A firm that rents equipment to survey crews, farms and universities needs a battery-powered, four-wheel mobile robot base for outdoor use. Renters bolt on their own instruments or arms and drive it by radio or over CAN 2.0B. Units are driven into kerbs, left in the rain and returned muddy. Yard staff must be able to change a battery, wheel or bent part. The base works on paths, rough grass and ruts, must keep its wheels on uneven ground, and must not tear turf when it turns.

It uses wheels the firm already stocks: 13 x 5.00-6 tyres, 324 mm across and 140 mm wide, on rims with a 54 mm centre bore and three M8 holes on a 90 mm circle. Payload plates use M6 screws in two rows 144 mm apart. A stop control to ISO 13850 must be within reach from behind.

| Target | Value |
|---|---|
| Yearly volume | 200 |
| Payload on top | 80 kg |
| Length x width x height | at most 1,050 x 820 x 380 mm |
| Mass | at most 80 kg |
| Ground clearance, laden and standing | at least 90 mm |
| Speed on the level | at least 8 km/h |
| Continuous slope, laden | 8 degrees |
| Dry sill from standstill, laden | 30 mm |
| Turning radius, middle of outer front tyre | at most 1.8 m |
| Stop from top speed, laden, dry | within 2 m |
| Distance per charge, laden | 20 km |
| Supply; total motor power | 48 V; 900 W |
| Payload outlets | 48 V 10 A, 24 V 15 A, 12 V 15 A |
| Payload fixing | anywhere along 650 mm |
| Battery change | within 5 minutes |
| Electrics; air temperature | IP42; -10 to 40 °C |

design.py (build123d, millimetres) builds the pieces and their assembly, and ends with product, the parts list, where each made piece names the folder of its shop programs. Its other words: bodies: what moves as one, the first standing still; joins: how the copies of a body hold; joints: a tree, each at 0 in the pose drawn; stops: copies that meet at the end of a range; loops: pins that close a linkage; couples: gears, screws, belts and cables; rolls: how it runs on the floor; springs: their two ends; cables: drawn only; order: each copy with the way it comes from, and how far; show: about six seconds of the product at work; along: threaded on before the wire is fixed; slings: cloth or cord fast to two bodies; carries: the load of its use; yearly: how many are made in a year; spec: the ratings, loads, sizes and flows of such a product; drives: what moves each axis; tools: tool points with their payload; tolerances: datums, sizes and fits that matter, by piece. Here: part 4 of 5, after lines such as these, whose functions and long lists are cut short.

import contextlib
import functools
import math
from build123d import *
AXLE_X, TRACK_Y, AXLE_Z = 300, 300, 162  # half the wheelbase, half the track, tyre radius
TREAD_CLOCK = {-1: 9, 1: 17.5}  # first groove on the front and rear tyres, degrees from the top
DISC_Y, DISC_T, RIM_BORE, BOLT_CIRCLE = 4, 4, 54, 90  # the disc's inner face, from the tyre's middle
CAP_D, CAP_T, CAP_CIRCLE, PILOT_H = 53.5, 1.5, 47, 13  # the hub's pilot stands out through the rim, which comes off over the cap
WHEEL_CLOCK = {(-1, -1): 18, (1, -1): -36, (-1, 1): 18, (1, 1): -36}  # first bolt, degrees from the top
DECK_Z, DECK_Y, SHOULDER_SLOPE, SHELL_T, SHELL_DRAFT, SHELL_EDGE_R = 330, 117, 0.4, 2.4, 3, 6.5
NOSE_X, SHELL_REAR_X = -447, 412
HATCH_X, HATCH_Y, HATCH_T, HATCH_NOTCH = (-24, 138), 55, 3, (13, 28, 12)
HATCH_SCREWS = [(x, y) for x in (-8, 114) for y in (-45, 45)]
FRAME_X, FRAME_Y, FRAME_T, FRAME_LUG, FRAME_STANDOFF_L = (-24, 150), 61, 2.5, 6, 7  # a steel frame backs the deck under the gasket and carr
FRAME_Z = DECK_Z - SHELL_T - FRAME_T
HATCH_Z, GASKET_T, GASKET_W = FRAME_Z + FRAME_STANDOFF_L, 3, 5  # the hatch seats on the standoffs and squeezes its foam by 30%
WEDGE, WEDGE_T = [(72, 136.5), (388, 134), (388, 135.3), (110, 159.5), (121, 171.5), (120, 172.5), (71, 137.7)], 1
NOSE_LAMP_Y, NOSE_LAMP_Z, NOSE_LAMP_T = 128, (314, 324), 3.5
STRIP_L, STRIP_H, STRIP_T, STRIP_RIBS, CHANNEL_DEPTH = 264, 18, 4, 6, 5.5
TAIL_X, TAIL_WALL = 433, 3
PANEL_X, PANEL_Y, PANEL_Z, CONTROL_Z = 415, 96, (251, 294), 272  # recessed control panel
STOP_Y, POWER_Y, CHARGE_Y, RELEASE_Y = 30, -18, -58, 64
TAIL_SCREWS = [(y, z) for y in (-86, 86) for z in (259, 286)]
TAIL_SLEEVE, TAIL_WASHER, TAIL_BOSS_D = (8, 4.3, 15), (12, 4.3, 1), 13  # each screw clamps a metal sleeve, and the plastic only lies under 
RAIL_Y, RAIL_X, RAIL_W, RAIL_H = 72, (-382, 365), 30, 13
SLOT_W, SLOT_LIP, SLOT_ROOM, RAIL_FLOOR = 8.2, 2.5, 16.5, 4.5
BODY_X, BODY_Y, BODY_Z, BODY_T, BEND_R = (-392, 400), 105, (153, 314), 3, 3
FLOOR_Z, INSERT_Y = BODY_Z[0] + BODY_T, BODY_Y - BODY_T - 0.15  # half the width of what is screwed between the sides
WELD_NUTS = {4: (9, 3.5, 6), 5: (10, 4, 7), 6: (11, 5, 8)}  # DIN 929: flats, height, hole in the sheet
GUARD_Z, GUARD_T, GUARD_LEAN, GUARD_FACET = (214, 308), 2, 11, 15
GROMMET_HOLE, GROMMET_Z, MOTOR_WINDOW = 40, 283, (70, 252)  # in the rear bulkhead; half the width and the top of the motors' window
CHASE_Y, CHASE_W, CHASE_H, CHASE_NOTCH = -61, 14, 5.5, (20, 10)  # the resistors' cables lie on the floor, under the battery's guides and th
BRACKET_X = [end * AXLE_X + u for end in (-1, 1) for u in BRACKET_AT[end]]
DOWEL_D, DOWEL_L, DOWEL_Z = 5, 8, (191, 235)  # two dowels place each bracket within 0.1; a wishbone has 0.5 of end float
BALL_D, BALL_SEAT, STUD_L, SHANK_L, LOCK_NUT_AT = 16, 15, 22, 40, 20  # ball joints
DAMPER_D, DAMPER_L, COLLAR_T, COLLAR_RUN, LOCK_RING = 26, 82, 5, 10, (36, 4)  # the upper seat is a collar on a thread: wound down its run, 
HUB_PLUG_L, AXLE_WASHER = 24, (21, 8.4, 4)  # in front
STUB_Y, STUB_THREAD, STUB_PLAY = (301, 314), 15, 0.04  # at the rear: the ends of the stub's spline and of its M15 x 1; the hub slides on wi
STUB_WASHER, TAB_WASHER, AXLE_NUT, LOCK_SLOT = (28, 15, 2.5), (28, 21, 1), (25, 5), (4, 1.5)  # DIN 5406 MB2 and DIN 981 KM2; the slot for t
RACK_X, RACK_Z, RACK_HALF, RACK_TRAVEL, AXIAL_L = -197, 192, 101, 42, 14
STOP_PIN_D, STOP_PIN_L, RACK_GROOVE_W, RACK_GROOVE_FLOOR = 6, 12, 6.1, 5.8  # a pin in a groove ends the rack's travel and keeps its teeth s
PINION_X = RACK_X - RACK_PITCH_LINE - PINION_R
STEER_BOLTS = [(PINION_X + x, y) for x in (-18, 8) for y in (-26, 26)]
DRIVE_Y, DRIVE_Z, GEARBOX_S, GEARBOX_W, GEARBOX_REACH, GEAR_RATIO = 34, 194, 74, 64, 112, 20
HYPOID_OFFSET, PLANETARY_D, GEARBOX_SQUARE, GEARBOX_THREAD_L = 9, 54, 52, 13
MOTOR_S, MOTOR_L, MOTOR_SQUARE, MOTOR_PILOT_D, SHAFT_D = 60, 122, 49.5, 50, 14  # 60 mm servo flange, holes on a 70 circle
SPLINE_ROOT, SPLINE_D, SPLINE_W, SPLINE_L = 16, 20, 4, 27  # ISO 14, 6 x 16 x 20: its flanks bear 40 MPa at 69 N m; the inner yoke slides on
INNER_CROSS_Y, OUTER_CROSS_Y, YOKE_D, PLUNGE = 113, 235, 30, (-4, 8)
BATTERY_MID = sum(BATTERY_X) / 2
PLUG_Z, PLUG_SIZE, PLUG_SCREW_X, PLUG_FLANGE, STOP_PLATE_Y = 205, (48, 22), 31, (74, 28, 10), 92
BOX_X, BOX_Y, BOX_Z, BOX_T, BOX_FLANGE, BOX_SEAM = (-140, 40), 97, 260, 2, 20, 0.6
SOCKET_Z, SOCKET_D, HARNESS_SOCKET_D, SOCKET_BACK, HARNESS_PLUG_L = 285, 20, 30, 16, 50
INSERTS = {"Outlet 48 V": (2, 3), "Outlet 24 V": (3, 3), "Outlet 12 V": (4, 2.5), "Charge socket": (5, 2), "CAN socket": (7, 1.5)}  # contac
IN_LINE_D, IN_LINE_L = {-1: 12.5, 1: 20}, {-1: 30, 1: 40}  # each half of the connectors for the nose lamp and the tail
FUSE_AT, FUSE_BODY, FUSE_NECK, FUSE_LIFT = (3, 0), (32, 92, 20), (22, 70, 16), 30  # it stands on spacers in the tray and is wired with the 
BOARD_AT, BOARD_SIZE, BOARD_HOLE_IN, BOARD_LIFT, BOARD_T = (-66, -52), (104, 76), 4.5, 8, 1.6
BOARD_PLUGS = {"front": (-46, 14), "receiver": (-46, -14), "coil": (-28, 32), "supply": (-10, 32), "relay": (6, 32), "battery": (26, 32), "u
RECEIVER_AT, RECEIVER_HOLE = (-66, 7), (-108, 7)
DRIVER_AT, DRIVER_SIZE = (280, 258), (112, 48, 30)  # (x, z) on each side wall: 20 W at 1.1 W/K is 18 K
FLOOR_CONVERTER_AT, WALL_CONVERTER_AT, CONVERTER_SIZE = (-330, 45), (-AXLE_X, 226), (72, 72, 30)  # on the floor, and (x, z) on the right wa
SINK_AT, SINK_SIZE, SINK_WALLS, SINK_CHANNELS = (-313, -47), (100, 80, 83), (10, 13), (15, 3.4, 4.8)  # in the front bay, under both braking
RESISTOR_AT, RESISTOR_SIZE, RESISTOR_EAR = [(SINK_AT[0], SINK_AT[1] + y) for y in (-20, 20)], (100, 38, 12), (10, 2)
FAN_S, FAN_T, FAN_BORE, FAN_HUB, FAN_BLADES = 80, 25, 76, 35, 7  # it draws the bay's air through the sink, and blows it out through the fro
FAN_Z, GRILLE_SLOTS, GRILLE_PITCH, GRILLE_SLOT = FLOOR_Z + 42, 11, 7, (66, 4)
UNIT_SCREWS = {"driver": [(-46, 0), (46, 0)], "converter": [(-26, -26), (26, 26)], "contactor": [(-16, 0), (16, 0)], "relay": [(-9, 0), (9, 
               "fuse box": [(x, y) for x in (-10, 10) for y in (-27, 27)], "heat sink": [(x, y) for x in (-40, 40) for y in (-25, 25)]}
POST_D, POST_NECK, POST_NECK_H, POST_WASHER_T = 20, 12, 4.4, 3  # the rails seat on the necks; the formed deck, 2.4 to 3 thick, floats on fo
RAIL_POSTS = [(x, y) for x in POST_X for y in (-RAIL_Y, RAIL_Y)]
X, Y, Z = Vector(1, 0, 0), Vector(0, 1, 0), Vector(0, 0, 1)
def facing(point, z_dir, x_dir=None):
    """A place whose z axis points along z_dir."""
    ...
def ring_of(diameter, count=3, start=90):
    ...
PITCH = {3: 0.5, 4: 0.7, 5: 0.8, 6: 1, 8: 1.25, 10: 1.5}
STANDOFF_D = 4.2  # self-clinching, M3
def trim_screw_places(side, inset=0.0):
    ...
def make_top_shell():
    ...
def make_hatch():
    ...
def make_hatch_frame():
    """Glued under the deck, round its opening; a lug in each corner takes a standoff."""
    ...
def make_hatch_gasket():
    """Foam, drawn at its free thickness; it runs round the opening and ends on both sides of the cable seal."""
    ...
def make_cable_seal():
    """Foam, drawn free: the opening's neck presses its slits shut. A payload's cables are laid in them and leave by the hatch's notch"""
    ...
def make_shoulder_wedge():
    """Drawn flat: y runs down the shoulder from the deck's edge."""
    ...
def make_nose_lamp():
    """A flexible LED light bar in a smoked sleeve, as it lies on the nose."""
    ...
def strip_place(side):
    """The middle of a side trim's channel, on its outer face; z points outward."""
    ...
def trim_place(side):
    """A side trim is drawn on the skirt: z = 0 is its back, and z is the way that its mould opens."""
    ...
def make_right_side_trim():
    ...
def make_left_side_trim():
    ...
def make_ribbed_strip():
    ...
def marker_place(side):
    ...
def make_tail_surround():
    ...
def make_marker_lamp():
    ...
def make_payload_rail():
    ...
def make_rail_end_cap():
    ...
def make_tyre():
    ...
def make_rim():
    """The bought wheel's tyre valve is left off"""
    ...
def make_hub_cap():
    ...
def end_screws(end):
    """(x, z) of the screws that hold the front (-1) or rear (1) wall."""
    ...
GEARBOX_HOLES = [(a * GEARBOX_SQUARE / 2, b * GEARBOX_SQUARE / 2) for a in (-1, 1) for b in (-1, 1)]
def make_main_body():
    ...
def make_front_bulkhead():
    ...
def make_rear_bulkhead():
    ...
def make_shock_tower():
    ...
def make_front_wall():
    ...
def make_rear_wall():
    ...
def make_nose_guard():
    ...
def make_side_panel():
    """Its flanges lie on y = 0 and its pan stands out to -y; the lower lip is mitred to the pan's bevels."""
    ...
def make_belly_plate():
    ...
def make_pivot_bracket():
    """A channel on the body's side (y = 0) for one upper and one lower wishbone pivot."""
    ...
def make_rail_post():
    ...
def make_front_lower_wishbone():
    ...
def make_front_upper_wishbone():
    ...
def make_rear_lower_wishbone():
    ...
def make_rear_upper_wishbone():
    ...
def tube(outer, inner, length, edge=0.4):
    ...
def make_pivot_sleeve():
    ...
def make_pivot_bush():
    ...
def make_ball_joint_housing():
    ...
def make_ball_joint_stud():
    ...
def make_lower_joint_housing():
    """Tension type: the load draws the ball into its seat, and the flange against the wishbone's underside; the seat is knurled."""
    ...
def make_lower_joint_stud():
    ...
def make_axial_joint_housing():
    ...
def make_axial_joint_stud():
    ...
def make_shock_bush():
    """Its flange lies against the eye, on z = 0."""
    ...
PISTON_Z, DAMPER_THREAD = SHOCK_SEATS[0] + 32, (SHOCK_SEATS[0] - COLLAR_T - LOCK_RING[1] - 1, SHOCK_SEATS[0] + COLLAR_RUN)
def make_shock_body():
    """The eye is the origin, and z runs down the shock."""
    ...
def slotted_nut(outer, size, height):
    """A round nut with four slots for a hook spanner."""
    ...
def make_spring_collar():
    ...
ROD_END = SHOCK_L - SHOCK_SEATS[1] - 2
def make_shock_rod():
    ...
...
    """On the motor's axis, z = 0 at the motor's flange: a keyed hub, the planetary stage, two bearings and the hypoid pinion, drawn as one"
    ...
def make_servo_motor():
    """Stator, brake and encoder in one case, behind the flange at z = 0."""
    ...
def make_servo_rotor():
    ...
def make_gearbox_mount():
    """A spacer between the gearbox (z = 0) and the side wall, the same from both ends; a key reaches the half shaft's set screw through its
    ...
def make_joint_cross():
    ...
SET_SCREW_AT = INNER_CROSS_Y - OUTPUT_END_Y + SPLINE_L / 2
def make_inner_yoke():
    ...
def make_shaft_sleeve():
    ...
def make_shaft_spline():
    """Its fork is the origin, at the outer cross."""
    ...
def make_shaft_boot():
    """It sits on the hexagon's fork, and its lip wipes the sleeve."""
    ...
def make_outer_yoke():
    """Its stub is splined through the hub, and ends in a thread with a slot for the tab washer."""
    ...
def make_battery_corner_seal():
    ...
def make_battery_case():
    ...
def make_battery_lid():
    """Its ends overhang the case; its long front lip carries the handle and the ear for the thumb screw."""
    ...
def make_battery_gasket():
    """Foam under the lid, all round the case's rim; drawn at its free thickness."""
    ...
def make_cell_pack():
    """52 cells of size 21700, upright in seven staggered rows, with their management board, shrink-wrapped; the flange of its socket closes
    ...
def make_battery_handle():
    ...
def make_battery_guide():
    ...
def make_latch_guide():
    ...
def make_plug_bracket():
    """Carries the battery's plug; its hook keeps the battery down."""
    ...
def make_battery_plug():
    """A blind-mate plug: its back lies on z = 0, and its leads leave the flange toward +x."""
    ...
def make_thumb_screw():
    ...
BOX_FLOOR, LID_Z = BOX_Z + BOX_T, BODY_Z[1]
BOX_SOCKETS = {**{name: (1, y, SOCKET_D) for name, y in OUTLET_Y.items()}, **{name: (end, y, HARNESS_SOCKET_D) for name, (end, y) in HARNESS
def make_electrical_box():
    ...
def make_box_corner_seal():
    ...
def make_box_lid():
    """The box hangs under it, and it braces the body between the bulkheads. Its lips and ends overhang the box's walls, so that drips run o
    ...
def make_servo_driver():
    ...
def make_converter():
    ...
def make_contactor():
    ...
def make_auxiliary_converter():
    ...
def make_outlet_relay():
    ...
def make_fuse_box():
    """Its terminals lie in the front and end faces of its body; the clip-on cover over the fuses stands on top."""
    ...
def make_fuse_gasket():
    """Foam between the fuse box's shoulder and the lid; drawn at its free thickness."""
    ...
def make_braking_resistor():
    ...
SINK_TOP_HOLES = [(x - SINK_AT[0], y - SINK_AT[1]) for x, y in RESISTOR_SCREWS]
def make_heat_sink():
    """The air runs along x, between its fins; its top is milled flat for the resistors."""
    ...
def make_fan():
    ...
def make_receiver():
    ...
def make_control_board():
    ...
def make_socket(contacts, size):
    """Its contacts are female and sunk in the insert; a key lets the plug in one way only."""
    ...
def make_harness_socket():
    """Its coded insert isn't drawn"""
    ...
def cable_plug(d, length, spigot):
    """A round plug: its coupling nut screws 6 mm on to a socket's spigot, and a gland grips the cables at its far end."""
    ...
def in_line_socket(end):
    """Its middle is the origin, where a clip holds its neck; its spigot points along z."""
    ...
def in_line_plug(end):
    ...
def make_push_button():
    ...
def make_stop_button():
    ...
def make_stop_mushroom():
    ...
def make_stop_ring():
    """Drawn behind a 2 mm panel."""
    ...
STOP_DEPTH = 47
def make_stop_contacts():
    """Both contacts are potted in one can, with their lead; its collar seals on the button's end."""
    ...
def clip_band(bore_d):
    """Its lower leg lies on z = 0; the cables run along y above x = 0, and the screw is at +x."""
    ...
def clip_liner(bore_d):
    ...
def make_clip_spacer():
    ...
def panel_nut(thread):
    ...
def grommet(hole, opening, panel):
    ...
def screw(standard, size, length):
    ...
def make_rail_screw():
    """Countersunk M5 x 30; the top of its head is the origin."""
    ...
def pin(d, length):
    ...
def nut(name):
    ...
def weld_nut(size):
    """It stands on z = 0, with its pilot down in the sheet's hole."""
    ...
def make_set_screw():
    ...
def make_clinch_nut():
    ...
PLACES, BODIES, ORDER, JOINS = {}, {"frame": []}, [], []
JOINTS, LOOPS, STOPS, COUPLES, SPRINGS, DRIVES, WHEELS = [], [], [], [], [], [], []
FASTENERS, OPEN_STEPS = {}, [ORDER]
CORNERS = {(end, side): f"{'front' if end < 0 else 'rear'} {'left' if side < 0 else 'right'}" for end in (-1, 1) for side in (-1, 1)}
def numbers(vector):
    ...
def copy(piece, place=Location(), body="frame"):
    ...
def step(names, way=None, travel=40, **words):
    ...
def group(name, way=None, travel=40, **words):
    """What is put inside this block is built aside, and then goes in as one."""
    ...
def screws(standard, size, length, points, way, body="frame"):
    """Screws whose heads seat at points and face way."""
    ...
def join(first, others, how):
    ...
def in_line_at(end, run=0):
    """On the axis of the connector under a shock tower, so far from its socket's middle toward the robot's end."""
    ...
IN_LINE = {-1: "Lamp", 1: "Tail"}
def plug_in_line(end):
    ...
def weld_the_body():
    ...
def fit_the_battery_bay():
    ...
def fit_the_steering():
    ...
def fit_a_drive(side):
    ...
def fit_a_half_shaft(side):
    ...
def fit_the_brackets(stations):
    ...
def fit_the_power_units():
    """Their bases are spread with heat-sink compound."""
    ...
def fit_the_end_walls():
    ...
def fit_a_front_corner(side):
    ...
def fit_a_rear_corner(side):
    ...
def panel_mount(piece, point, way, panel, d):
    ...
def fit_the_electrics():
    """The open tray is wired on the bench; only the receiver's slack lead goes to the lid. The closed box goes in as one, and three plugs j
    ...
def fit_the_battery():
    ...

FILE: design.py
def fit_the_tail():
    with group("tail", X, 70):
        tail = step(copy("Tail surround"))
        for side in (-1, 1):
            join(tail, step(copy("Marker lamp", marker_place(side) * Pos(0, 0, 0.05)), Plane(marker_place(side)).z_dir, 10), "glue")
        for piece, y, d in (("Power button", POWER_Y, 19), ("Release button", RELEASE_Y, 19), ("Charge socket", CHARGE_Y, SOCKET_D)):
            panel_mount(piece, (PANEL_X, y, CONTROL_Z), X, TAIL_WALL, d)
        stop = facing((PANEL_X, STOP_Y, CONTROL_Z), X, Z)
        step([copy("Stop button", stop), copy("Stop mushroom", stop)], X, 20)
        step(copy("Stop ring", stop * Pos(0, 0, 2 - TAIL_WALL)), -X, 20)
        step(copy("Stop contacts", stop), -X, 20)
    for piece, x in (("Tail sleeve", BODY_X[1]), ("Tail washer", PANEL_X)):
        step([copy(piece, facing((x, y, z), X)) for y, z in TAIL_SCREWS], X, 40)
    screws("ISO4762", 4, 25, [(PANEL_X + TAIL_WASHER[2], y, z) for y, z in TAIL_SCREWS], X)
    plug_in_line(1)


def fit_the_skin():
    step(copy("Nose guard"), -X, 60)
    for side in (-1, 1):
        screws("ISO7380", 5, 12, [(x, side * (BODY_Y + GUARD_T), z) for x, z in end_screws(-1)[1:]], Y * side)
    step([copy("Rail post", Pos(x, y, BODY_Z[1])) for x, y in RAIL_POSTS], Z, 20)
    step([copy("Post washer", Pos(x, y, DECK_Z - POST_NECK_H)) for x, y in RAIL_POSTS], Z, 10)
    plug_in_line(-1)  # on the lamp's slack lead, while the shell is held above the body
    with group("shell", path=[numbers(Z * 6), numbers(X * -3), numbers(Z * 84)]):  # its skirt tucks under the tail's edge
        shell = step(copy("Top shell"))
        join(shell, step(copy("Nose lamp"), -X, 20), "glue")
        with group("hatch frame", -Z, 70):
            frame = step(copy("Hatch frame", Pos(0, 0, FRAME_Z)))
            join(frame, step([copy("Hatch standoff", Pos(x, y, FRAME_Z)) for x, y in HATCH_SCREWS], -Z, 10), "press")
        join(shell, frame, "glue")  # elastic adhesive
        join(shell, step(copy("Hatch gasket", Pos(0, 0, DECK_Z)), Z, 10), "glue")
        for side, piece in ((-1, "Left side trim"), (1, "Right side trim")):
            up, places = Vector(0, side * SHOULDER_SLOPE, 1).normalized(), trim_screw_places(side, SHELL_T)
            join(shell, step(copy("Shoulder wedge", facing(Vector(0, side * DECK_Y, DECK_Z) + up * (WEDGE_T / 2 + 0.1), up * side, X)), Z, 10), "glue")
            trim = step(copy(piece, trim_place(side)), Y * side, 40)
            step([copy("Tapping screw", place * Rot(180, 0, 0)) for place in places], -Plane(places[0]).z_dir, 15)
            join(trim, step(copy("Ribbed strip", strip_place(side) * Pos(0, 0, -CHANNEL_DEPTH)), Plane(strip_place(side)).z_dir, 12), "glue")
    step([copy("Payload rail", Pos(0, y, DECK_Z)) for y in (-RAIL_Y, RAIL_Y)], Z, 20)
    step([copy("Rail screw", Pos(x, y, DECK_Z + RAIL_FLOOR)) for x, y in RAIL_POSTS], Z, 42)
    for k, y in enumerate((-RAIL_Y, RAIL_Y), 1):
        for x, end in zip(RAIL_X, (-1, 1)):
            join(f"Payload rail-{k}", step(copy("Rail end cap", Pos(x, y, DECK_Z) * Rot(0, 0, 90 - 90 * end)), X * end, 20), "glue")
    step(copy("Hatch", Pos(0, 0, HATCH_Z)), Z, 20)
    screws("ISO7380", 3, 8, [(x, y, HATCH_Z + HATCH_T) for x, y in HATCH_SCREWS], Z)


def fit_a_wheel(end, side):
    wheel, out, centre = f"{CORNERS[end, side]} wheel", Y * side, Vector(end * AXLE_X, side * TRACK_Y, AXLE_Z)
    place = facing(centre, out, -X * side) * Rot(0, 0, -WHEEL_CLOCK[end, side])
    _, tyre = step([copy("Rim", place, wheel), copy("Tyre", facing(centre, -Y, X) * Rot(0, 0, -TREAD_CLOCK[end]), wheel)], out, 100)
    screws("ISO7380", 8, 12, [(place * Pos(x, y, DISC_Y + DISC_T)).position for x, y in ring_of(BOLT_CIRCLE)], out, wheel)
    step(copy("Hub cap", place * Pos(0, 0, DISC_Y + PILOT_H), wheel), out, 60)
    screws("ISO7380", 3, 8, [(place * Pos(x, y, DISC_Y + PILOT_H + CAP_T)).position for x, y in ring_of(CAP_CIRCLE)], out, wheel)
    WHEELS.append([wheel, tyre])


weld_the_body()
fit_the_battery_bay()
fit_the_brackets(BRACKET_X[:-1])
for hand in (-1, 1):
    fit_a_drive(hand)
for hand in (-1, 1):
    fit_a_half_shaft(hand)
fit_the_brackets(BRACKET_X[-1:])  # their nuts would bar the drives' way in
fit_the_steering()
fit_the_power_units()
fit_the_end_walls()
for hand in (-1, 1):
    fit_a_front_corner(hand)
    fit_a_rear_corner(hand)
fit_the_electrics()
fit_the_battery()
fit_the_tail()
fit_the_skin()
for axle_end, hand in CORNERS:
    fit_a_wheel(axle_end, hand)


def copies(name, piece=None):
    piece = piece or screw(*FASTENERS[name])
    return [place * piece for place in PLACES[name]]


def tree_order(joints, on="frame"):
    """The joints from the frame outward."""
    return [j for first in joints if first["on"] == on for j in (first, *tree_order(joints, first["moves"]))]


# ---------------------------------------------------------------- harness
RED, DARK, GREY = "red rubber", "black rubber", "grey rubber"


def cable(d, finish, *corners):
    """A cable along straight runs, with its corners rounded to a little over three diameters."""
    points = [Vector(p) for p in corners]
    ways = [(b - a).normalized() for a, b in zip(points, points[1:])]
    through = [(points[0], ways[0])]
    for corner, a, b in zip(points[1:], ways, ways[1:]):
        back = 3.2 * d * math.tan(math.radians(a.get_angle(b)) / 2)
        through += [(corner - a * back, a), (corner + b * back, b)]
    return {"d": d, "finish": finish, "through": [["frame", numbers(p), numbers(way)] for p, way in [*through, (points[-1], ways[-1])]]}


def from_board(plug, height):
    """Up from a plug of the control board."""
    x, y = (a + b for a, b in zip(BOARD_AT, BOARD_PLUGS[plug]))
    return (x, y, BOX_Z + BOARD_LIFT + BOARD_T), (x, y, height)


def behind(socket, dy=0, dz=0, run=0):
    """At the back of a socket in the box's wall, or so far in from it."""
    end, y, _ = BOX_SOCKETS[socket]
    return (BOX_X[end > 0] - end * (SOCKET_BACK + run), y + dy, SOCKET_Z + dz)


def gland(socket, dy=0, dz=0, run=0):
    """Where a cable leaves the harness plug on a socket, or so far out from it."""
    return behind(socket, dy, dz, -(SOCKET_BACK + 2 + HARNESS_PLUG_L + run))


def battery_lead(d, finish, z, dy, dz, run):
    start, turn = BATTERY_MID + PLUG_FLANGE[0] / 2, gland("Battery socket", dy, dz, run)
    y = STOP_PLATE_Y - PLUG_FLANGE[2] / 2
    return cable(d, finish, (start, y, PLUG_Z + z), (turn[0], y, PLUG_Z + z), turn, gland("Battery socket", dy, dz))


DRIVER_FACE, DRIVER_ENDS = BODY_Y - BODY_T - DRIVER_SIZE[2], [DRIVER_AT[0] + end * (DRIVER_SIZE[0] / 2 + 4) for end in (-1, 1)]


def drive_cables(side):
    y, face, flange = side * DRIVE_Y, side * DRIVER_FACE, AXLE_X - GEARBOX_REACH
    return [
        cable(10, DARK, (flange - 31, y, 241), (328, y, 245), (328, face, 245)),  # motor and brake
        cable(5, GREY, (flange - MOTOR_L + 21, y, 237), (104, y, 237), (132, side * 52, 238), (232, side * 52, 241), (232, face, 241)),  # encoder
    ]


def resistor_cable(side):
    """From a driver down to the floor, forward under the battery, and up to its resistor."""
    lane, floor, (x, y), top = CHASE_Y + 3 * side, FLOOR_Z + 2.6, RESISTOR_AT[side > 0], FLOOR_Z + SINK_SIZE[2] + 7
    end = (x + RESISTOR_SIZE[0] / 2 - RESISTOR_EAR[0], y + 12 * -side, top)
    across = [(203, 70, floor)] * (side > 0)  # under both gearboxes' necks
    return cable(5, DARK, (DRIVER_ENDS[0], side * 81, 243), (203, side * 81, 243), *across, (203, lane, floor), (-246, lane, floor), (-246, min(lane, end[1]), top), end)


def tail_lead(d, finish, dy, dz, *corners):
    start = in_line_at(1, 1.5 * IN_LINE_L[1]) + Vector(0, dy, dz)
    return cable(d, finish, start, start + X * 14, *corners)


def marker_lead(side, *to_wall):
    """Through the rear wall's window, above the controls, and out between the screws' bosses."""
    lamp, (_, y, z) = Plane(marker_place(side)), to_wall[-1]
    return tail_lead(2.5, DARK, side * 3, 6, *to_wall, (406, y, z), (406, side * 73, z), (406, side * 80, CONTROL_Z), (406, side * 108, CONTROL_Z), lamp.origin - lamp.z_dir * 18, lamp.origin)


FUSE_X, FUSE_Y = FUSE_AT[0] - FUSE_BODY[0] / 2, FUSE_BODY[1] / 2  # the fuse box's front and ends
LAMP_Z, LAMP_PLUG = sum(NOSE_LAMP_Z) / 2, in_line_at(-1, 1.5 * IN_LINE_L[-1])
BOX_WIRING = [
    cable(8, RED, behind("Battery socket", -5, 4), (-20, 68, 291), (-84, 70, 294)),  # battery to contactor
    cable(8, RED, (-90, 64, 294), (-90, 36, 298), (FUSE_X, 36, 298)),  # on to the fuses' direct bar
    cable(8, RED, (-104, 64, 294), (-104, 26, 306), (FUSE_X, 26, 306)),  # contactor to their switched bar
    cable(8, DARK, behind("Battery socket", 5, 4), (-6, 78, 300), (-6, FUSE_Y, 303)),  # return to the negative bar
    cable(8, DARK, (-6, -FUSE_Y, 303), (-6, -78, 300), behind("Rear socket", -5, 4)),  # fuses to the left driver
    cable(8, DARK, (FUSE_X, -22, 305), (-44, -22, 305), (-44, -76, 296), (-4, -70, 289), behind("Rear socket", 5, 4)),  # and to the right one
    cable(9, DARK, (FUSE_X, -8, 304), (-70, -6, 304), (-104, 0, 291), behind("Front socket", 0, 6)),  # fuses to steering and converters
    cable(5, DARK, (FUSE_X, 6, 298), (-70, 6, 302), (-72, 22, 278), (-66, 46, 274)),  # fuse to the auxiliary converter
    cable(5, DARK, (FUSE_X, 16, 304), (-42, 16, 304), (-42, 16, 286)),  # fuse to relay
    cable(5, DARK, (-34, 34, 278), (-8, 39, 280), behind("Outlet 48 V", 0, -3)),
    cable(6, DARK, behind("Front socket", 4, -3), (-40, 3, 281), (-4, 13, 284), behind("Outlet 24 V")),
    cable(6, DARK, behind("Front socket", -4, -3), (-40, -6, 281), (-4, -13, 284), behind("Outlet 12 V")),
    cable(5, DARK, behind("Battery socket", -9, -4), (4, 62, 289), (5, FUSE_Y, 297)),  # the pack's charging port to its fuse
    cable(5, DARK, (5, -FUSE_Y, 297), (4, -62, 289), behind("Rear socket", 9, -4)),  # and on to the tail
    cable(3, GREY, behind("Battery socket", -5, -9), (2, 62, 268), (2, -62, 268), behind("Rear socket", 5, -9)),  # power button
    cable(3, DARK, *from_board("supply", 290), (-80, 30, 288), (-80, 54, 278), (-70, 54, 278)),
    cable(3, DARK, (-24, 46, 270), (-20, 20, 266), (-14, -10, 265), (-12, -79, 266), behind("Rear socket", -6, -7)),  # 24 V for the drivers and brakes
    cable(3, GREY, *from_board("coil", 288), (-96, 24, 287), (-96, 51, 280)),
    cable(3, GREY, *from_board("relay", 290), (-54, 16, 299), (-54, 16, 286)),
    cable(3, GREY, *from_board("front", 292), (-108, -10, 288), behind("Front socket", -9, 2)),
    cable(3, GREY, *from_board("drives", 282), (4, -73, 277), behind("Rear socket", 0, -9)),
    cable(4, GREY, *from_board("tail", 284), (2, -70, 282), behind("Rear socket", 0, -3)),
    cable(3, GREY, *from_board("user", 283), (2, -39, 284), behind("CAN socket")),
    cable(3, GREY, *from_board("battery", 290), (-18, 30, 288), (-2, 72, 278), behind("Battery socket", 0, -6)),
    cable(2, GREY, *from_board("receiver", 304), (-64, -80, 306), (-64, -36, 308), (-108, -24, 306), (*RECEIVER_HOLE, 306), (*RECEIVER_HOLE, LID_Z + 7), (RECEIVER_AT[0] - 23, RECEIVER_AT[1], LID_Z + 7)),  # slack to lift the lid by 140 and unplug it
]
CABLES = [
    *BOX_WIRING,
    battery_lead(8, RED, -8, 4.3, 4, 50), battery_lead(8, DARK, 0.5, -4.3, 4, 40), battery_lead(6, GREY, 8.5, 0, -4, 28),
    cable(11, DARK, gland("Rear socket", -5.7, -3.5), (180, -78.7, 281.5), (202, -80, 264), (DRIVER_ENDS[0], -80, 264)),  # to the left driver
    cable(11, DARK, gland("Rear socket", 5.7, -3.5), (192, -67.3, 281.5), (205, -28, 255), (233, 20, 255), (233, DRIVER_FACE, 255)),  # to the right one
    cable(8, DARK, gland("Rear socket", 0, 5.5), (186, -73, 290.5), (222, in_line_at(1).Y, 282), in_line_at(1, -IN_LINE_L[1] / 2)),
    *drive_cables(-1), *drive_cables(1), resistor_cable(-1), resistor_cable(1),
    tail_lead(5, DARK, 4, 0, (348, STOP_Y, CONTROL_Z), (PANEL_X - STOP_DEPTH, STOP_Y, CONTROL_Z)),
    tail_lead(3, GREY, 0, -5, (360, POWER_Y, CONTROL_Z), (PANEL_X - 30, POWER_Y, CONTROL_Z)),
    tail_lead(3, GREY, 4, -5, (338, 20, 266), (366, RELEASE_Y, CONTROL_Z), (PANEL_X - 30, RELEASE_Y, CONTROL_Z)),
    tail_lead(6, DARK, -4, 0, (364, CHARGE_Y, CONTROL_Z), (PANEL_X - SOCKET_BACK, CHARGE_Y, CONTROL_Z)),
    marker_lead(-1, (388, -40, 286)), marker_lead(1, (352, -20, 297), (372, 49, 297), (388, 49, 286)),
    cable(7, DARK, gland("Front socket", 0, -4), (-268, 35, 285), (-275, -24, 283), (PINION_X - 19, -20, 282)),  # steering
    cable(9, DARK, gland("Front socket", -3, 6), (-230, 6, 296), (-264, 62, 290), (-264, 62, 172), (FLOOR_CONVERTER_AT[0] + CONVERTER_SIZE[0] / 2, 62, 172)),
    cable(9, DARK, gland("Front socket", 7, 2), (-214, 16, 289), (-231, 84, 280), (-232, 84, 226), (WALL_CONVERTER_AT[0] + CONVERTER_SIZE[0] / 2, 84, 226)),
    cable(3, DARK, gland("Front socket", -10, 1), (-214, -36, 288), (-268, LAMP_PLUG.Y, LAMP_PLUG.Z), in_line_at(-1, -IN_LINE_L[-1] / 2)),
    cable(3, DARK, gland("Front socket", -8, -5), (-206, -40, 280), (-250, -90, 264), (-372, -88, 264), (-372, -74, FAN_Z + FAN_S / 2)),  # fan
    cable(3, DARK, LAMP_PLUG, LAMP_PLUG - X * 20, (-365, 10, 280), (-365, 10, 200), (-380, 40, 200), (-380, 0, LAMP_Z), (NOSE_X, 0, LAMP_Z)),  # slack to lift the shell by 180
]


if __name__ == "__main__":
    assembly = Compound(children=[
        *copies("Main body", make_main_body()),  # Main body
        *copies("Weld nut M5", weld_nut(5)),  # Weld nut M5
        *copies("Front bulkhead", make_front_bulkhead()),  # Front bulkhead
        *copies("Shock tower", make_shock_tower()),  # Shock tower
        *copies("Rear bulkhead", make_rear_bulkhead()),  # Rear bulkhead
        *copies("Bulkhead grommet", grommet(GROMMET_HOLE, 32, BODY_T)),  # Bulkhead grommet
        *copies("Clip spacer", make_clip_spacer()),  # Clip spacer
        *copies("Clip band 10", clip_band(10)),  # Clip band 10
        *copies("Clip liner 10", clip_liner(10)),  # Clip liner 10
        *copies("Clip band 15", clip_band(15)),  # Clip band 15
        *copies("Clip liner 15", clip_liner(15)),  # Clip liner 15
        *copies("Lamp socket", in_line_socket(-1)),  # Lamp socket
        *copies("Lamp plug", in_line_plug(-1)),  # Lamp plug
        *copies("Tail socket", in_line_socket(1)),  # Tail socket
        *copies("Tail plug", in_line_plug(1)),  # Tail plug
        *copies("Belly plate", make_belly_plate()),  # Belly plate
        *copies("Battery guide", make_battery_guide()),  # Battery guide
        *copies("Latch guide", make_latch_guide()),  # Latch guide
        *copies("Plug bracket", make_plug_bracket()),  # Plug bracket
        *copies("Battery plug", make_battery_plug()),  # Battery plug
        *copies("Pivot bracket", make_pivot_bracket()),  # Pivot bracket
        *copies("Dowel", pin(DOWEL_D, DOWEL_L)),  # Dowel
        *copies("Nyloc nut", nut("ISO7040 M8")),  # Nyloc nut

        *copies("Steering motor", make_steering_motor()),  # Steering motor
        *copies("Steering shaft", make_steering_shaft()),  # Steering shaft
        *copies("Steering key", make_steering_key()),  # Steering key
        *copies("Steering plate", make_steering_plate()),  # Steering plate
        *copies("Weld nut M6", weld_nut(6)),  # Weld nut M6
        *copies("Rack housing", make_rack_housing()),  # Rack housing
        *copies("Pinion", make_pinion()),  # Pinion
        *copies("Rack", make_rack()),  # Rack
        *copies("Rack bush", make_rack_bush()),  # Rack bush
        *copies("Stop pin", pin(STOP_PIN_D, STOP_PIN_L)),  # Stop pin
        *copies("Rack gaiter", make_rack_gaiter()),  # Rack gaiter
        *copies("Gaiter tie", make_gaiter_tie()),  # Gaiter tie
        *copies("Rack cover", make_rack_cover()),  # Rack cover
        *copies("Gearbox", make_gearbox()),  # Gearbox
        *copies("Gearbox input", make_gearbox_input()),  # Gearbox input
        *copies("Gearbox output", make_gearbox_output()),  # Gearbox output
        *copies("Servo motor", make_servo_motor()),  # Servo motor
        *copies("Servo rotor", make_servo_rotor()),  # Servo rotor
        *copies("Gearbox mount", make_gearbox_mount()),  # Gearbox mount
        *copies("Front wall", make_front_wall()),  # Front wall
        *copies("Rear wall", make_rear_wall()),  # Rear wall
        *copies("Weld nut M4", weld_nut(4)),  # Weld nut M4
        *copies("Braking resistor", make_braking_resistor()),  # Braking resistor
        *copies("Heat sink", make_heat_sink()),  # Heat sink
        *copies("Fan", make_fan()),  # Fan
        *copies("Tie rod", make_tie_rod()),  # Tie rod
        *copies("Ball joint housing", make_ball_joint_housing()),  # Ball joint housing
        *copies("Ball joint stud", make_ball_joint_stud()),  # Ball joint stud
        *copies("Thin nut", nut("ISO4035 M10")),  # Thin nut
        *copies("Axial joint housing", make_axial_joint_housing()),  # Axial joint housing
        *copies("Axial joint stud", make_axial_joint_stud()),  # Axial joint stud
        *copies("Shock body", make_shock_body()),  # Shock body
        *copies("Shock rod", make_shock_rod()),  # Shock rod
        *copies("Coil spring", make_coil_spring()),  # Coil spring
        *copies("Rear coil spring", make_rear_coil_spring()),  # Rear coil spring
        *copies("Spring collar", make_spring_collar()),  # Spring collar
        *copies("Lock ring", slotted_nut(LOCK_RING[0], DAMPER_D, LOCK_RING[1])),  # Lock ring
        *copies("Shock foot", make_shock_foot()),  # Shock foot
        *copies("Shock bush", make_shock_bush()),  # Shock bush
        *copies("Pivot sleeve", make_pivot_sleeve()),  # Pivot sleeve
        *copies("Knuckle", make_knuckle()),  # Knuckle
        *copies("Bearing outer ring", make_bearing_outer_ring()),  # Bearing outer ring
        *copies("Bearing inner ring", make_bearing_inner_ring()),  # Bearing inner ring
        *copies("Outer spacer", make_outer_spacer()),  # Outer spacer
        *copies("Inner spacer", make_inner_spacer()),  # Inner spacer
        *copies("Circlip", make_circlip()),  # Circlip
        *copies("Hub", make_hub()),  # Hub
        *copies("Hub plug", make_hub_plug()),  # Hub plug
        *copies("Washer", tube(*AXLE_WASHER, 0.2)),  # Washer
        *copies("Stub washer", tube(*STUB_WASHER, 0.2)),  # Stub washer
        *copies("Tab washer", make_tab_washer()),  # Tab washer
        *copies("Axle nut", slotted_nut(AXLE_NUT[0], STUB_THREAD, AXLE_NUT[1])),  # Axle nut
        *copies("Front lower wishbone", make_front_lower_wishbone()),  # Front lower wishbone
        *copies("Lower joint housing", make_lower_joint_housing()),  # Lower joint housing
        *copies("Lower joint stud", make_lower_joint_stud()),  # Lower joint stud
        *copies("Pivot bush", make_pivot_bush()),  # Pivot bush
        *copies("Front upper wishbone", make_front_upper_wishbone()),  # Front upper wishbone
        *copies("Steering arm", make_steering_arm()),  # Steering arm
        *copies("Inner yoke", make_inner_yoke()),  # Inner yoke
        *copies("Joint cross", make_joint_cross()),  # Joint cross
        *copies("Shaft sleeve", make_shaft_sleeve()),  # Shaft sleeve
        *copies("Shaft spline", make_shaft_spline()),  # Shaft spline
        *copies("Shaft boot", make_shaft_boot()),  # Shaft boot
        *copies("Outer yoke", make_outer_yoke()),  # Outer yoke
        *copies("Set screw", make_set_screw()),  # Set screw
        *copies("Upright", make_upright()),  # Upright
        *copies("Rear lower wishbone", make_rear_lower_wishbone()),  # Rear lower wishbone
        *copies("Rear upper wishbone", make_rear_upper_wishbone()),  # Rear upper wishbone
        *copies("Electrical box", make_electrical_box()),  # Electrical box
        *copies("Box corner seal", make_box_corner_seal()),  # Box corner seal
        *copies("Board standoff", tube(STANDOFF_D, 3, BOARD_LIFT, 0.1)),  # Board standoff
        *copies("Lid grommet", grommet(20, 15, BOX_T)),  # Lid grommet
        *copies("Servo driver", make_servo_driver()),  # Servo driver
        *copies("Converter 24 V", make_converter()),  # Converter 24 V
        *copies("Converter 12 V", make_converter()),  # Converter 12 V
        *copies("Contactor", make_contactor()),  # Contactor
        *copies("Outlet relay", make_outlet_relay()),  # Outlet relay
        *copies("Auxiliary converter", make_auxiliary_converter()),  # Auxiliary converter
        *copies("Fuse box", make_fuse_box()),  # Fuse box
        *copies("Fuse spacer", tube(8, 4.3, FUSE_LIFT, 0.2)),  # Fuse spacer
        *copies("Fuse gasket", make_fuse_gasket()),  # Fuse gasket
        *copies("Control board", make_control_board()),  # Control board
        *copies("Box lid", make_box_lid()),  # Box lid
        *copies("Cable seal", make_cable_seal()),  # Cable seal
        *copies("Hatch standoff", tube(STANDOFF_D, 3, FRAME_STANDOFF_L, 0.1)),  # Hatch standoff
        *copies("Outlet 48 V", make_socket(*INSERTS["Outlet 48 V"])),  # Outlet 48 V
        *copies("Panel nut M20", panel_nut(20)),  # Panel nut M20
        *copies("Panel nut M30", panel_nut(30)),  # Panel nut M30
        *copies("Battery socket", make_harness_socket()),  # Battery socket
        *copies("Rear socket", make_harness_socket()),  # Rear socket
        *copies("Front socket", make_harness_socket()),  # Front socket
        *copies("Harness plug", cable_plug(HARNESS_SOCKET_D + 1, HARNESS_PLUG_L, HARNESS_SOCKET_D - 2)),  # Harness plug
        *copies("Outlet 24 V", make_socket(*INSERTS["Outlet 24 V"])),  # Outlet 24 V
        *copies("Outlet 12 V", make_socket(*INSERTS["Outlet 12 V"])),  # Outlet 12 V
        *copies("CAN socket", make_socket(*INSERTS["CAN socket"])),  # CAN socket
        *copies("Receiver", make_receiver()),  # Receiver
        *copies("Battery case", make_battery_case()),  # Battery case
        *copies("Battery corner seal", make_battery_corner_seal()),  # Battery corner seal
        *copies("Clinch nut", make_clinch_nut()),  # Clinch nut
        *copies("Cell pack", make_cell_pack()),  # Cell pack
        *copies("Battery lid", make_battery_lid()),  # Battery lid
        *copies("Battery gasket", make_battery_gasket()),  # Battery gasket
        *copies("Battery handle", make_battery_handle()),  # Battery handle
        *copies("Thumb screw", make_thumb_screw()),  # Thumb screw
        *copies("Side panel", make_side_panel()),  # Side panel
        *copies("Nose guard", make_nose_guard()),  # Nose guard
        *copies("Rail post", make_rail_post()),  # Rail post
        *copies("Post washer", tube(POST_D, POST_NECK, POST_WASHER_T, 0.1)),  # Post washer
        *copies("Top shell", make_top_shell()),  # Top shell
        *copies("Nose lamp", make_nose_lamp()),  # Nose lamp
        *copies("Hatch frame", make_hatch_frame()),  # Hatch frame
        *copies("Hatch gasket", make_hatch_gasket()),  # Hatch gasket
        *copies("Shoulder wedge", make_shoulder_wedge()),  # Shoulder wedge
        *copies("Left side trim", make_left_side_trim()),  # Left side trim
        *copies("Tapping screw", screw("TAPPING", 3.5, 9.5)),  # Tapping screw
        *copies("Ribbed strip", make_ribbed_strip()),  # Ribbed strip
        *copies("Right side trim", make_right_side_trim()),  # Right side trim
        *copies("Payload rail", make_payload_rail()),  # Payload rail
        *copies("Rail screw", make_rail_screw()),  # Rail screw
        *copies("Rail end cap", make_rail_end_cap()),  # Rail end cap
        *copies("Hatch", make_hatch()),  # Hatch
        *copies("Tail surround", make_tail_surround()),  # Tail surround
        *copies("Tail sleeve", tube(*TAIL_SLEEVE, 0.2)),  # Tail sleeve
        *copies("Tail washer", tube(*TAIL_WASHER, 0.1)),  # Tail washer
        *copies("Marker lamp", make_marker_lamp()),  # Marker lamp
        *copies("Power button", make_push_button()),  # Power button
        *copies("Release button", make_push_button()),  # Release button
        *copies("Panel nut M19", panel_nut(19)),  # Panel nut M19
        *copies("Charge socket", make_socket(*INSERTS["Charge socket"])),  # Charge socket
        *copies("Stop button", make_stop_button()),  # Stop button
        *copies("Stop mushroom", make_stop_mushroom()),  # Stop mushroom
        *copies("Stop ring", make_stop_ring()),  # Stop ring
        *copies("Stop contacts", make_stop_contacts()),  # Stop contacts
        *copies("Rim", make_rim()),  # Rim
        *copies("Tyre", make_tyre()),  # Tyre
        *copies("Hub cap", make_hub_cap()),  # Hub cap
        *copies("Cap screw M5x30"),  # Cap screw M5x30
        *copies("Button screw M5x10"),  # Button screw M5x10
        *copies("Button screw M5x14"),  # Button screw M5x14
        *copies("Button screw M4x10"),  # Button screw M4x10
        *copies("Button screw M8x16"),  # Button screw M8x16
        *copies("Cap screw M5x50"),  # Cap screw M5x50
        *copies("Button screw M6x12"),  # Button screw M6x12
        *copies("Cap screw M5x14"),  # Cap screw M5x14
        *copies("Cap screw M5x16"),  # Cap screw M5x16
        *copies("Button screw M6x50"),  # Button screw M6x50
        *copies("Button screw M8x50"),  # Button screw M8x50
        *copies("Button screw M8x30"),  # Button screw M8x30
        *copies("Button screw M8x40"),  # Button screw M8x40
        *copies("Cap screw M8x60"),  # Cap screw M8x60
        *copies("Button screw M8x70"),  # Button screw M8x70
        *copies("Button screw M4x40"),  # Button screw M4x40
        *copies("Button screw M5x12"),  # Button screw M5x12
        *copies("Button screw M4x6"),  # Button screw M4x6
        *copies("Button screw M5x8"),  # Button screw M5x8
        *copies("Cap screw M4x25"),  # Cap screw M4x25
        *copies("Button screw M8x12"),  # Button screw M8x12
        *copies("Button screw M3x8"),  # Button screw M3x8
    ])


def made(material, finish, **words):
    return {"material": material, "finish": finish, **words}


def bought(name, material, finish, grams, threads=(), **words):
    return {"bought": name, "material": material, "finish": finish, "grams": grams, **({"threads": list(threads)} if threads else {}), **words}


def thread(male, d, start, end, pitch=None):
    return {"male": male, "d": d, "pitch": pitch or PITCH[d], "from": numbers(start), "to": numbers(end)}


def base_threads(unit):
    return [thread(False, 4, (x, y, 0), (x, y, 9)) for x, y in UNIT_SCREWS[unit]]


def socket(name, use):
    return bought(f"circular panel socket 20 mm, female, keyed, {INSERTS[name][0]} contacts, sealed IP67 open or mated, {use}", "zinc", "nickel", 18, [thread(True, SOCKET_D, (0, 0, -11), (0, 0, 0), 1)])


def harness_socket(contacts):
    threads = [thread(True, HARNESS_SOCKET_D, (0, 0, -11), (0, 0, 0), 1), thread(True, HARNESS_SOCKET_D - 2, (0, 0, 2), (0, 0, 8), 1)]
    return bought(f"circular panel socket 30 mm, keyed and coded, sealed IP67, {contacts}", "zinc", "nickel", 48, threads)


def in_line(end, contacts, grams):
    """Both halves of a connector on cables."""
    d, half, name = 0.8 * IN_LINE_D[end], IN_LINE_L[end] / 2, f"{IN_LINE_D[end]} mm, keyed, sealed IP67, with cable gland, {contacts}"
    return {f"{IN_LINE[end]} socket": bought(f"circular in-line socket {name}", "pa6", "black plastic", grams, [thread(True, d, (0, 0, half), (0, 0, half + 6), 1)]),
            f"{IN_LINE[end]} plug": bought(f"circular cable plug {name}", "pa6", "black plastic", grams, [thread(False, d, (0, 0, 0), (0, 0, 6), 1)])}


def push_button(action):
    return bought(f"panel push button 19 mm, {action}, sealed IP67, 5 A", "stainless steel", "stainless steel", 22, [thread(True, 19, (0, 0, -11), (0, 0, 0), 1)])


STEEL, ALLOY, SHEET_ALLOY = "mild steel S235", "aluminium 6061-T6", "aluminium 5052-H32"
BLACK, BLACK_PLASTIC = "#1d1e20 paint", "#1b1c1e plastic"
MADE = {
    "Main body": made(STEEL, BLACK), "Front bulkhead": made(STEEL, BLACK), "Rear bulkhead": made(STEEL, BLACK), "Shock tower": made(STEEL, BLACK),
    "Front wall": made(STEEL, BLACK), "Rear wall": made(STEEL, BLACK), "Nose guard": made(STEEL, BLACK), "Side panel": made(STEEL, "#242528 paint"),
    "Belly plate": made(STEEL, BLACK), "Pivot bracket": made(STEEL, BLACK), "Plug bracket": made(STEEL, "zinc steel"),
    "Front lower wishbone": made(ALLOY, "black anodised"), "Front upper wishbone": made(ALLOY, "black anodised"),
    "Rear lower wishbone": made(ALLOY, "black anodised"), "Rear upper wishbone": made(ALLOY, "black anodised"),
    "Pivot sleeve": made("stainless steel 303", "stainless steel"), "Coil spring": made("spring steel", "#d9641e paint"),
    "Knuckle": made("aluminium 7075-T6", "black anodised"), "Upright": made(ALLOY, "aluminium"), "Hub": made("steel C45", "black zinc steel"), "Hub plug": made("steel C45", "zinc steel"),
    "Inner spacer": made(STEEL, "steel"), "Outer spacer": made(ALLOY, "aluminium"), "Hub cap": made(SHEET_ALLOY, BLACK),
    "Steering arm": made("structural steel S355", "zinc steel"), "Tie rod": made("stainless steel 303", "stainless steel"), "Rack": made("steel C45", "steel"), "Pinion": made("steel C45", "steel"),
    "Rack housing": made(ALLOY, "dark grey anodised"), "Rack bush": made("phosphor bronze", "bronze"), "Rack cover": made(STEEL, "zinc steel"), "Steering plate": made(STEEL, "zinc steel"), "Gearbox mount": made(ALLOY, "aluminium"),
    "Battery case": made(SHEET_ALLOY, "aluminium"), "Battery lid": made(SHEET_ALLOY, "aluminium"), "Battery guide": made("acetal (POM)", "white plastic"),
    "Electrical box": made(SHEET_ALLOY, "black anodised"), "Box lid": made(SHEET_ALLOY, "black anodised"), "Control board": made("FR4", "green"),
    "Rail post": made(ALLOY, "aluminium"), "Payload rail": made("aluminium 6063-T6", "aluminium"), "Rail end cap": made("ASA", BLACK_PLASTIC),
    "Top shell": made("ASA", "#f4f5f7 plastic"), "Hatch": made(SHEET_ALLOY, "#f4f5f7 paint"), "Shoulder wedge": made("ABS", "#2a2b2e plastic"),
    "Left side trim": made("ASA", BLACK_PLASTIC), "Right side trim": made("ASA", BLACK_PLASTIC), "Ribbed strip": made("ASA", "#34363a plastic"), "Tail surround": made("ASA", BLACK_PLASTIC),
    "Hatch gasket": made("foam", "grey foam"), "Cable seal": made("foam", "#e4e5e7 foam"), "Battery gasket": made("foam", "grey foam"),
    "Fuse gasket": made("foam", "grey foam"), "Hatch frame": made(STEEL, "zinc steel"), "Latch guide": made("acetal (POM)", "white plastic"), "Rear coil spring": made("spring steel", "#d9641e paint"),
}
WHEEL = "tubeless wheel 13 x 5.00-6, road tread, steel rim, centre bore 54, 3 holes on PCD 90, 130 kg"
SHOCK = "oil damper for a coil-over shock, 159 mm eye to eye, 30 mm stroke, with bump and rebound stops, and a preload collar and lock ring on M26 x 1.5"
BEARING = "deep groove ball bearing 6905-2RS, 25 x 42 x 9"
COOLER = "hollow-fin heat sink 80 x 83 x 100 with its fan 24 V 3 W, 80 x 25, IP68: 0.25 K/W"
BALL_JOINT = "ball joint, sealed, M10 shank, M8 stud, both class 10.9, 32 degrees, 8 kN"
LOWER_JOINT = "press-in suspension ball joint, knurled 25.06 for a 25 H7 bore, tension type, sealed, 18 mm ball, M8 stud class 10.9, 32 degrees, 12 kN pull-out"
AXIAL_JOINT = "axial ball joint M10, sealed, 38 degrees, 8 kN"
HALF_SHAFT = "telescopic cardan shaft 30 mm, sealed needle crosses, boot on the slide, bore and hardened stub splined ISO 14 6 x 16 x 20, stub end M15 x 1, 100 N m"
SERVO = "brushless servo motor 48 V 400 W, 1.27 N m, 3200 rpm, 60 mm flange, IP65, 2500-line encoder, 24 V spring brake 2 N m"
GEARBOX = "right-angle gearbox 20:1, planetary 5:1 and hypoid 4:1, 74 mm case, for a 60 mm servo, output on either side, splined ISO 14 6 x 16 x 20, 40 N m, 80 peak"
STEERING = "steering worm gear motor 48 V 100 W, 60:1, IP65, with controller, absolute angle sensor and CAN"
STOP = "emergency stop button 22 mm, 30 mm head, twist release, 2 NC, contacts potted with their cable, sealed IP67 on both sides"
SEALANT = "neutral silicone sealant, a bead in the corner of a {} mm tray"
P_CLIP = "P-clip {} mm, band 12 wide, rubber-lined steel, M5"
BOUGHT = {
    "Tyre": bought(WHEEL, "rubber", "#1a1a1c rubber", 2400), "Rim": bought(WHEEL, "steel", BLACK, 1400),
    "Pivot bush": bought("flanged plain bush 12 x 14 x 12, flange 20, plastic", "filled pa6 with solid lubricant", "dark grey plastic", 0.94),
    "Shock body": bought(SHOCK, "aluminium", "aluminium", 125, [thread(True, DAMPER_D, (0, 0, DAMPER_THREAD[0]), (0, 0, DAMPER_THREAD[1]), 1.5)]),
    **{name: bought(SHOCK, "aluminium", "aluminium", grams, [thread(False, DAMPER_D, (0, 0, 0), (0, 0, height), 1.5)]) for name, height, grams in (("Spring collar", COLLAR_T, 9), ("Lock ring", LOCK_RING[1], 5))},
    "Shock bush": bought("flanged shock eye bush 12 x 18 x 10.5, flange 24 x 4, self-lubricating polyurethane 90 Shore A", "TPU", "black rubber", 3.3),
    "Shock rod": bought(SHOCK, "steel", "chrome", 50, [thread(True, 10, (0, 0, ROD_END - 12), (0, 0, ROD_END), 1)]),
    "Shock foot": bought("shock absorber eye with spring seat, M10 x 1, bore 18", "aluminium", "aluminium", 50, [thread(False, 10, (0, 0, ROD_END - 12), (0, 0, ROD_END), 1)]),
    "Ball joint housing": bought(BALL_JOINT, "steel", "zinc steel", 45, [thread(True, 10, (0, -13, 0), (0, -SHANK_L, 0))]),
    "Ball joint stud": bought(BALL_JOINT, "steel", "steel", 28, [thread(True, 8, (0, 0, BALL_SEAT), (0, 0, BALL_SEAT + STUD_L))]),
    "Lower joint housing": bought(LOWER_JOINT, "steel", "zinc steel", 42),
    "Lower joint stud": bought(LOWER_JOINT, "steel", "steel", 38, [thread(True, 8, (0, 0, BALL_SEAT), (0, 0, BALL_SEAT + STUD_L))]),
    "Rack gaiter": bought("bellows of neoprene-coated cloth, cuffs 23, outside 33, 24 to 108 long", "fabric", "black rubber", 14, flexible=True),
    "Gaiter tie": bought("cable tie 4.8 x 120, nylon, UV-proof, 220 N", "pa66", "black plastic", 0.9, flexible=True),
    "Axial joint housing": bought(AXIAL_JOINT, "steel", "zinc steel", 45, [thread(True, 10, (0, 0, -AXIAL_L), (0, 0, -AXIAL_L - 12))]),
    "Axial joint stud": bought(AXIAL_JOINT, "steel", "steel", 34, [thread(True, 10, (0, 0, 14), (0, 0, SHANK_L))]),
    "Bearing inner ring": bought(BEARING, "bearing steel 100Cr6", "steel", 15), "Bearing outer ring": bought(BEARING, "bearing steel 100Cr6", "steel", 27),
    "Circlip": bought("bore circlip DIN 472 42 x 1.75, groove 44.5 x 1.85", "spring steel", "blackened spring steel", 5.4, flexible=True),
    "Steering motor": bought(STEERING, "aluminium", "dark grey paint", 1500, [thread(False, 5, (x - PINION_X, y, 0), (x - PINION_X, y, 14)) for x, y in STEER_BOLTS]),
    "Steering shaft": bought(STEERING, "steel", "steel", 145),
    "Steering key": bought("parallel key DIN6885 A 5 x 5 x 20, steel C45", "steel", "steel", 3.7),
    "Servo motor": bought(SERVO, "aluminium", "black paint", 1300), "Servo rotor": bought(SERVO, "steel", "steel", 430),
    "Gearbox": bought(GEARBOX, "aluminium", "aluminium", 1150, [*[thread(False, 6, (x, y, side * GEARBOX_W / 2), (x, y, side * (GEARBOX_W / 2 - GEARBOX_THREAD_L))) for x, y in GEARBOX_HOLES for side in (-1, 1)],
                                                                *[thread(False, 5, (-GEARBOX_REACH, HYPOID_OFFSET + y, z), (12 - GEARBOX_REACH, HYPOID_OFFSET + y, z)) for y, z in MOTOR_HOLES]]),
    "Gearbox input": bought(GEARBOX, "steel", "steel", 480), "Gearbox output": bought(GEARBOX, "steel", "steel", 640),
    "Inner yoke": bought(HALF_SHAFT, "steel", "blackened steel", 130, [thread(False, 6, (0, SPLINE_D / 2, SET_SCREW_AT), (0, YOKE_D / 2, SET_SCREW_AT))]),
    "Joint cross": bought(HALF_SHAFT, "steel", "steel", 25), "Shaft sleeve": bought(HALF_SHAFT, "steel", "blackened steel", 210), "Shaft spline": bought(HALF_SHAFT, "steel", "steel", 135),
    "Shaft boot": bought(HALF_SHAFT, "rubber", "black rubber", 5, flexible=True),
    "Outer yoke": bought(HALF_SHAFT, "steel", "blackened steel", 165, [thread(True, STUB_THREAD, *[(0, 0, y - OUTER_CROSS_Y) for y in STUB_Y], 1)]),
    "Stub washer": {"bought": "ISO7089 M14"}, "Tab washer": bought("tab washer DIN 5406 MB2, 15 x 28 x 1", "steel", "steel", 2.5),
    "Axle nut": bought("slotted lock nut DIN 981 KM2, M15 x 1", "steel", "steel", 11, [thread(False, STUB_THREAD, (0, 0, 0), (0, 0, AXLE_NUT[1]), 1)]),
    "Cell pack": bought("lithium-ion battery pack 48 V 20 Ah, 13S4P, with 80 A fuse, thermistor, sealed socket and protection board (BMS): 60 A, 120 A for 10 s, CAN, switch input, and a charging port, fused 15 A, that opens only to its charger",
                        "plastic", "blue plastic", 4900),
    "Battery handle": bought("pull handle, 128 mm centres, 36 high", "aluminium", "black paint", 27),
    "Battery plug": bought("floating blind-mate battery connector, sealed IP67, 2 x 100 A, 1 x 15 A and 6 signal contacts, brass inserts", "pa6", "black plastic", 55, [thread(False, 4, (x, 0, 0), (x, 0, 8)) for x in (-PLUG_SCREW_X, PLUG_SCREW_X)]),
    "Battery corner seal": bought(SEALANT.format("1.5"), "silicone", "grey rubber", 0.8), "Box corner seal": bought(SEALANT.format("2"), "silicone", "grey rubber", 0.5),
    "Thumb screw": bought("knurled thumb screw M5 x 12, with collar, head 20 x 11.5", "steel", "zinc steel", 15, [thread(True, 5, (0, 0, -12), (0, 0, 0))]),
    "Servo driver": bought("servo driver 48 V, 12 A, 36 A peak, sealed IP65, with CAN, 24 V supply input for logic and brake, brake release input, braking chopper, two-channel 24 V input for safe stop 1, and safe torque off", "aluminium", "dark grey paint", 280, base_threads("driver")),
    "Braking resistor": bought("braking resistor 3.3 ohm, 100 W on a heat sink, 1 kW for 5 s, flat aluminium case, sealed IP65, with thermal switch", "aluminium", "aluminium", 110),
    "Heat sink": bought(COOLER, "aluminium", "aluminium", 950, base_threads("heat sink") + [thread(False, 4, (x, y, SINK_SIZE[2]), (x, y, SINK_SIZE[2] - 9)) for x, y in SINK_TOP_HOLES]),
    "Fan": bought(COOLER, "PBT-GF30", "black plastic", 95),
    "Converter 24 V": bought("DC-DC converter 48 V to 24 V 15 A, 360 W, potted IP67, short-circuit proof", "aluminium", "aluminium", 310, base_threads("converter")),
    "Converter 12 V": bought("DC-DC converter 48 V to 12 V 15 A, 180 W, potted IP67, short-circuit proof", "aluminium", "aluminium", 290, base_threads("converter")),
    "Auxiliary converter": bought("DC-DC converter 48 V to 24 V 3 A, short-circuit proof", "aluminium", "aluminium", 95, base_threads("auxiliary")),
    "Contactor": bought("DC contactor 60 V 100 A, 24 V coil, with timed precharge relay and resistor", "pa6", "black plastic", 120, base_threads("contactor")),
    "Outlet relay": bought("DC power relay 60 V 20 A, 24 V coil", "pa6", "black plastic", 38, base_threads("relay")),
    "Fuse box": bought("fuse box 58 V 100 A, sealed, with clip-on cover, two feed bars, a negative bar and one separate way: mini blade fuses 30, 30, 15, 15, 15, 10, 10 and 5 A, and 15 A for charging", "pa6", "black plastic", 120, base_threads("fuse box")),
    "Fuse spacer": bought("aluminium round spacer M4 x 30, plain, outside 8", "aluminium", "aluminium", 2.9),
    "Receiver": bought("radio receiver 2.4 GHz, 5 V, SBUS, waterproof", "abs", "black plastic", 10),
    **{name: socket(name, use) for name, use in (("Outlet 48 V", "48 V 10 A, contacts for 15 A"), ("Outlet 24 V", "24 V 15 A"), ("Outlet 12 V", "12 V 15 A"), ("CAN socket", "CAN 2.0B and stop signal"), ("Charge socket", "charging, 54.6 V 10 A"))},
    "Battery socket": harness_socket("2 x 100 A, 1 x 15 A and 6 signal contacts"), "Rear socket": harness_socket("4 x 40 A, 2 x 15 A and 18 signal contacts"), "Front socket": harness_socket("10 x 20 A and 6 signal contacts"),
    "Harness plug": bought("circular cable plug 30 mm, keyed, with the insert of its socket, sealed IP67, with cable gland", "zinc", "nickel", 70, [thread(False, HARNESS_SOCKET_D - 2, (0, 0, 0), (0, 0, 6), 1)]),
    **in_line(-1, "2 contacts", 4), **in_line(1, "2 x 15 A and 12 signal contacts", 18),
    "Power button": push_button("latching"), "Release button": push_button("momentary"),
    "Stop button": bought(STOP, "pa6", "black plastic", 14, [thread(True, 22, (0, 0, -13), (0, 0, 0), 1.5)]), "Stop mushroom": bought(STOP, "pa6", "red plastic", 9),
    "Stop ring": bought(STOP, "pa6", "grey plastic", 4, [thread(False, 22, (0, 0, -8), (0, 0, -2), 1.5)]), "Stop contacts": bought(STOP, "pa6", "grey plastic", 34),
    **{f"Panel nut M{d}": bought(f"panel nut M{d} x 1", "brass", "nickel", grams, [thread(False, d, (0, 0, 0), (0, 0, 3), 1)]) for d, grams in ((19, 4.4), (20, 4.7), (30, 7.5))},
    "Lid grommet": bought("push-in membrane grommet, hole 20, bore 15, panel 2", "rubber", "black rubber", 2, flexible=True),  # its skin, pierced for the cable, isn't drawn
    "Bulkhead grommet": bought("open grommet, hole 40, bore 32, panel 3", "rubber", "black rubber", 5, flexible=True),
    "Post washer": bought("foam washer 12 x 20 x 3, closed-cell EPDM", "foam", "grey foam", 0.1),
    **{f"Clip band {d}": bought(P_CLIP.format(d), "zinc steel", "zinc steel", grams) for d, grams in ((10, 5.4), (15, 6.6))},
    **{f"Clip liner {d}": bought(P_CLIP.format(d), "rubber", "black rubber", grams, flexible=True) for d, grams in ((10, 1.1), (15, 1.6))},
    "Tail sleeve": bought("aluminium round spacer M4 x 15, plain, outside 8", "aluminium", "aluminium", 1.4), "Tail washer": bought("large washer ISO7093 M4, 12 x 1", "steel", "zinc steel", 0.8),
    "Clip spacer": bought("aluminium round spacer M5 x 20, plain, outside 10", "aluminium", "aluminium", 3),
    **{f"Weld nut M{d}": bought(f"hexagon weld nut DIN 929 M{d}", "mild steel", "steel", d - 3, [thread(False, d, (0, 0, -0.7), (0, 0, height))]) for d, (_, height, _) in WELD_NUTS.items()},
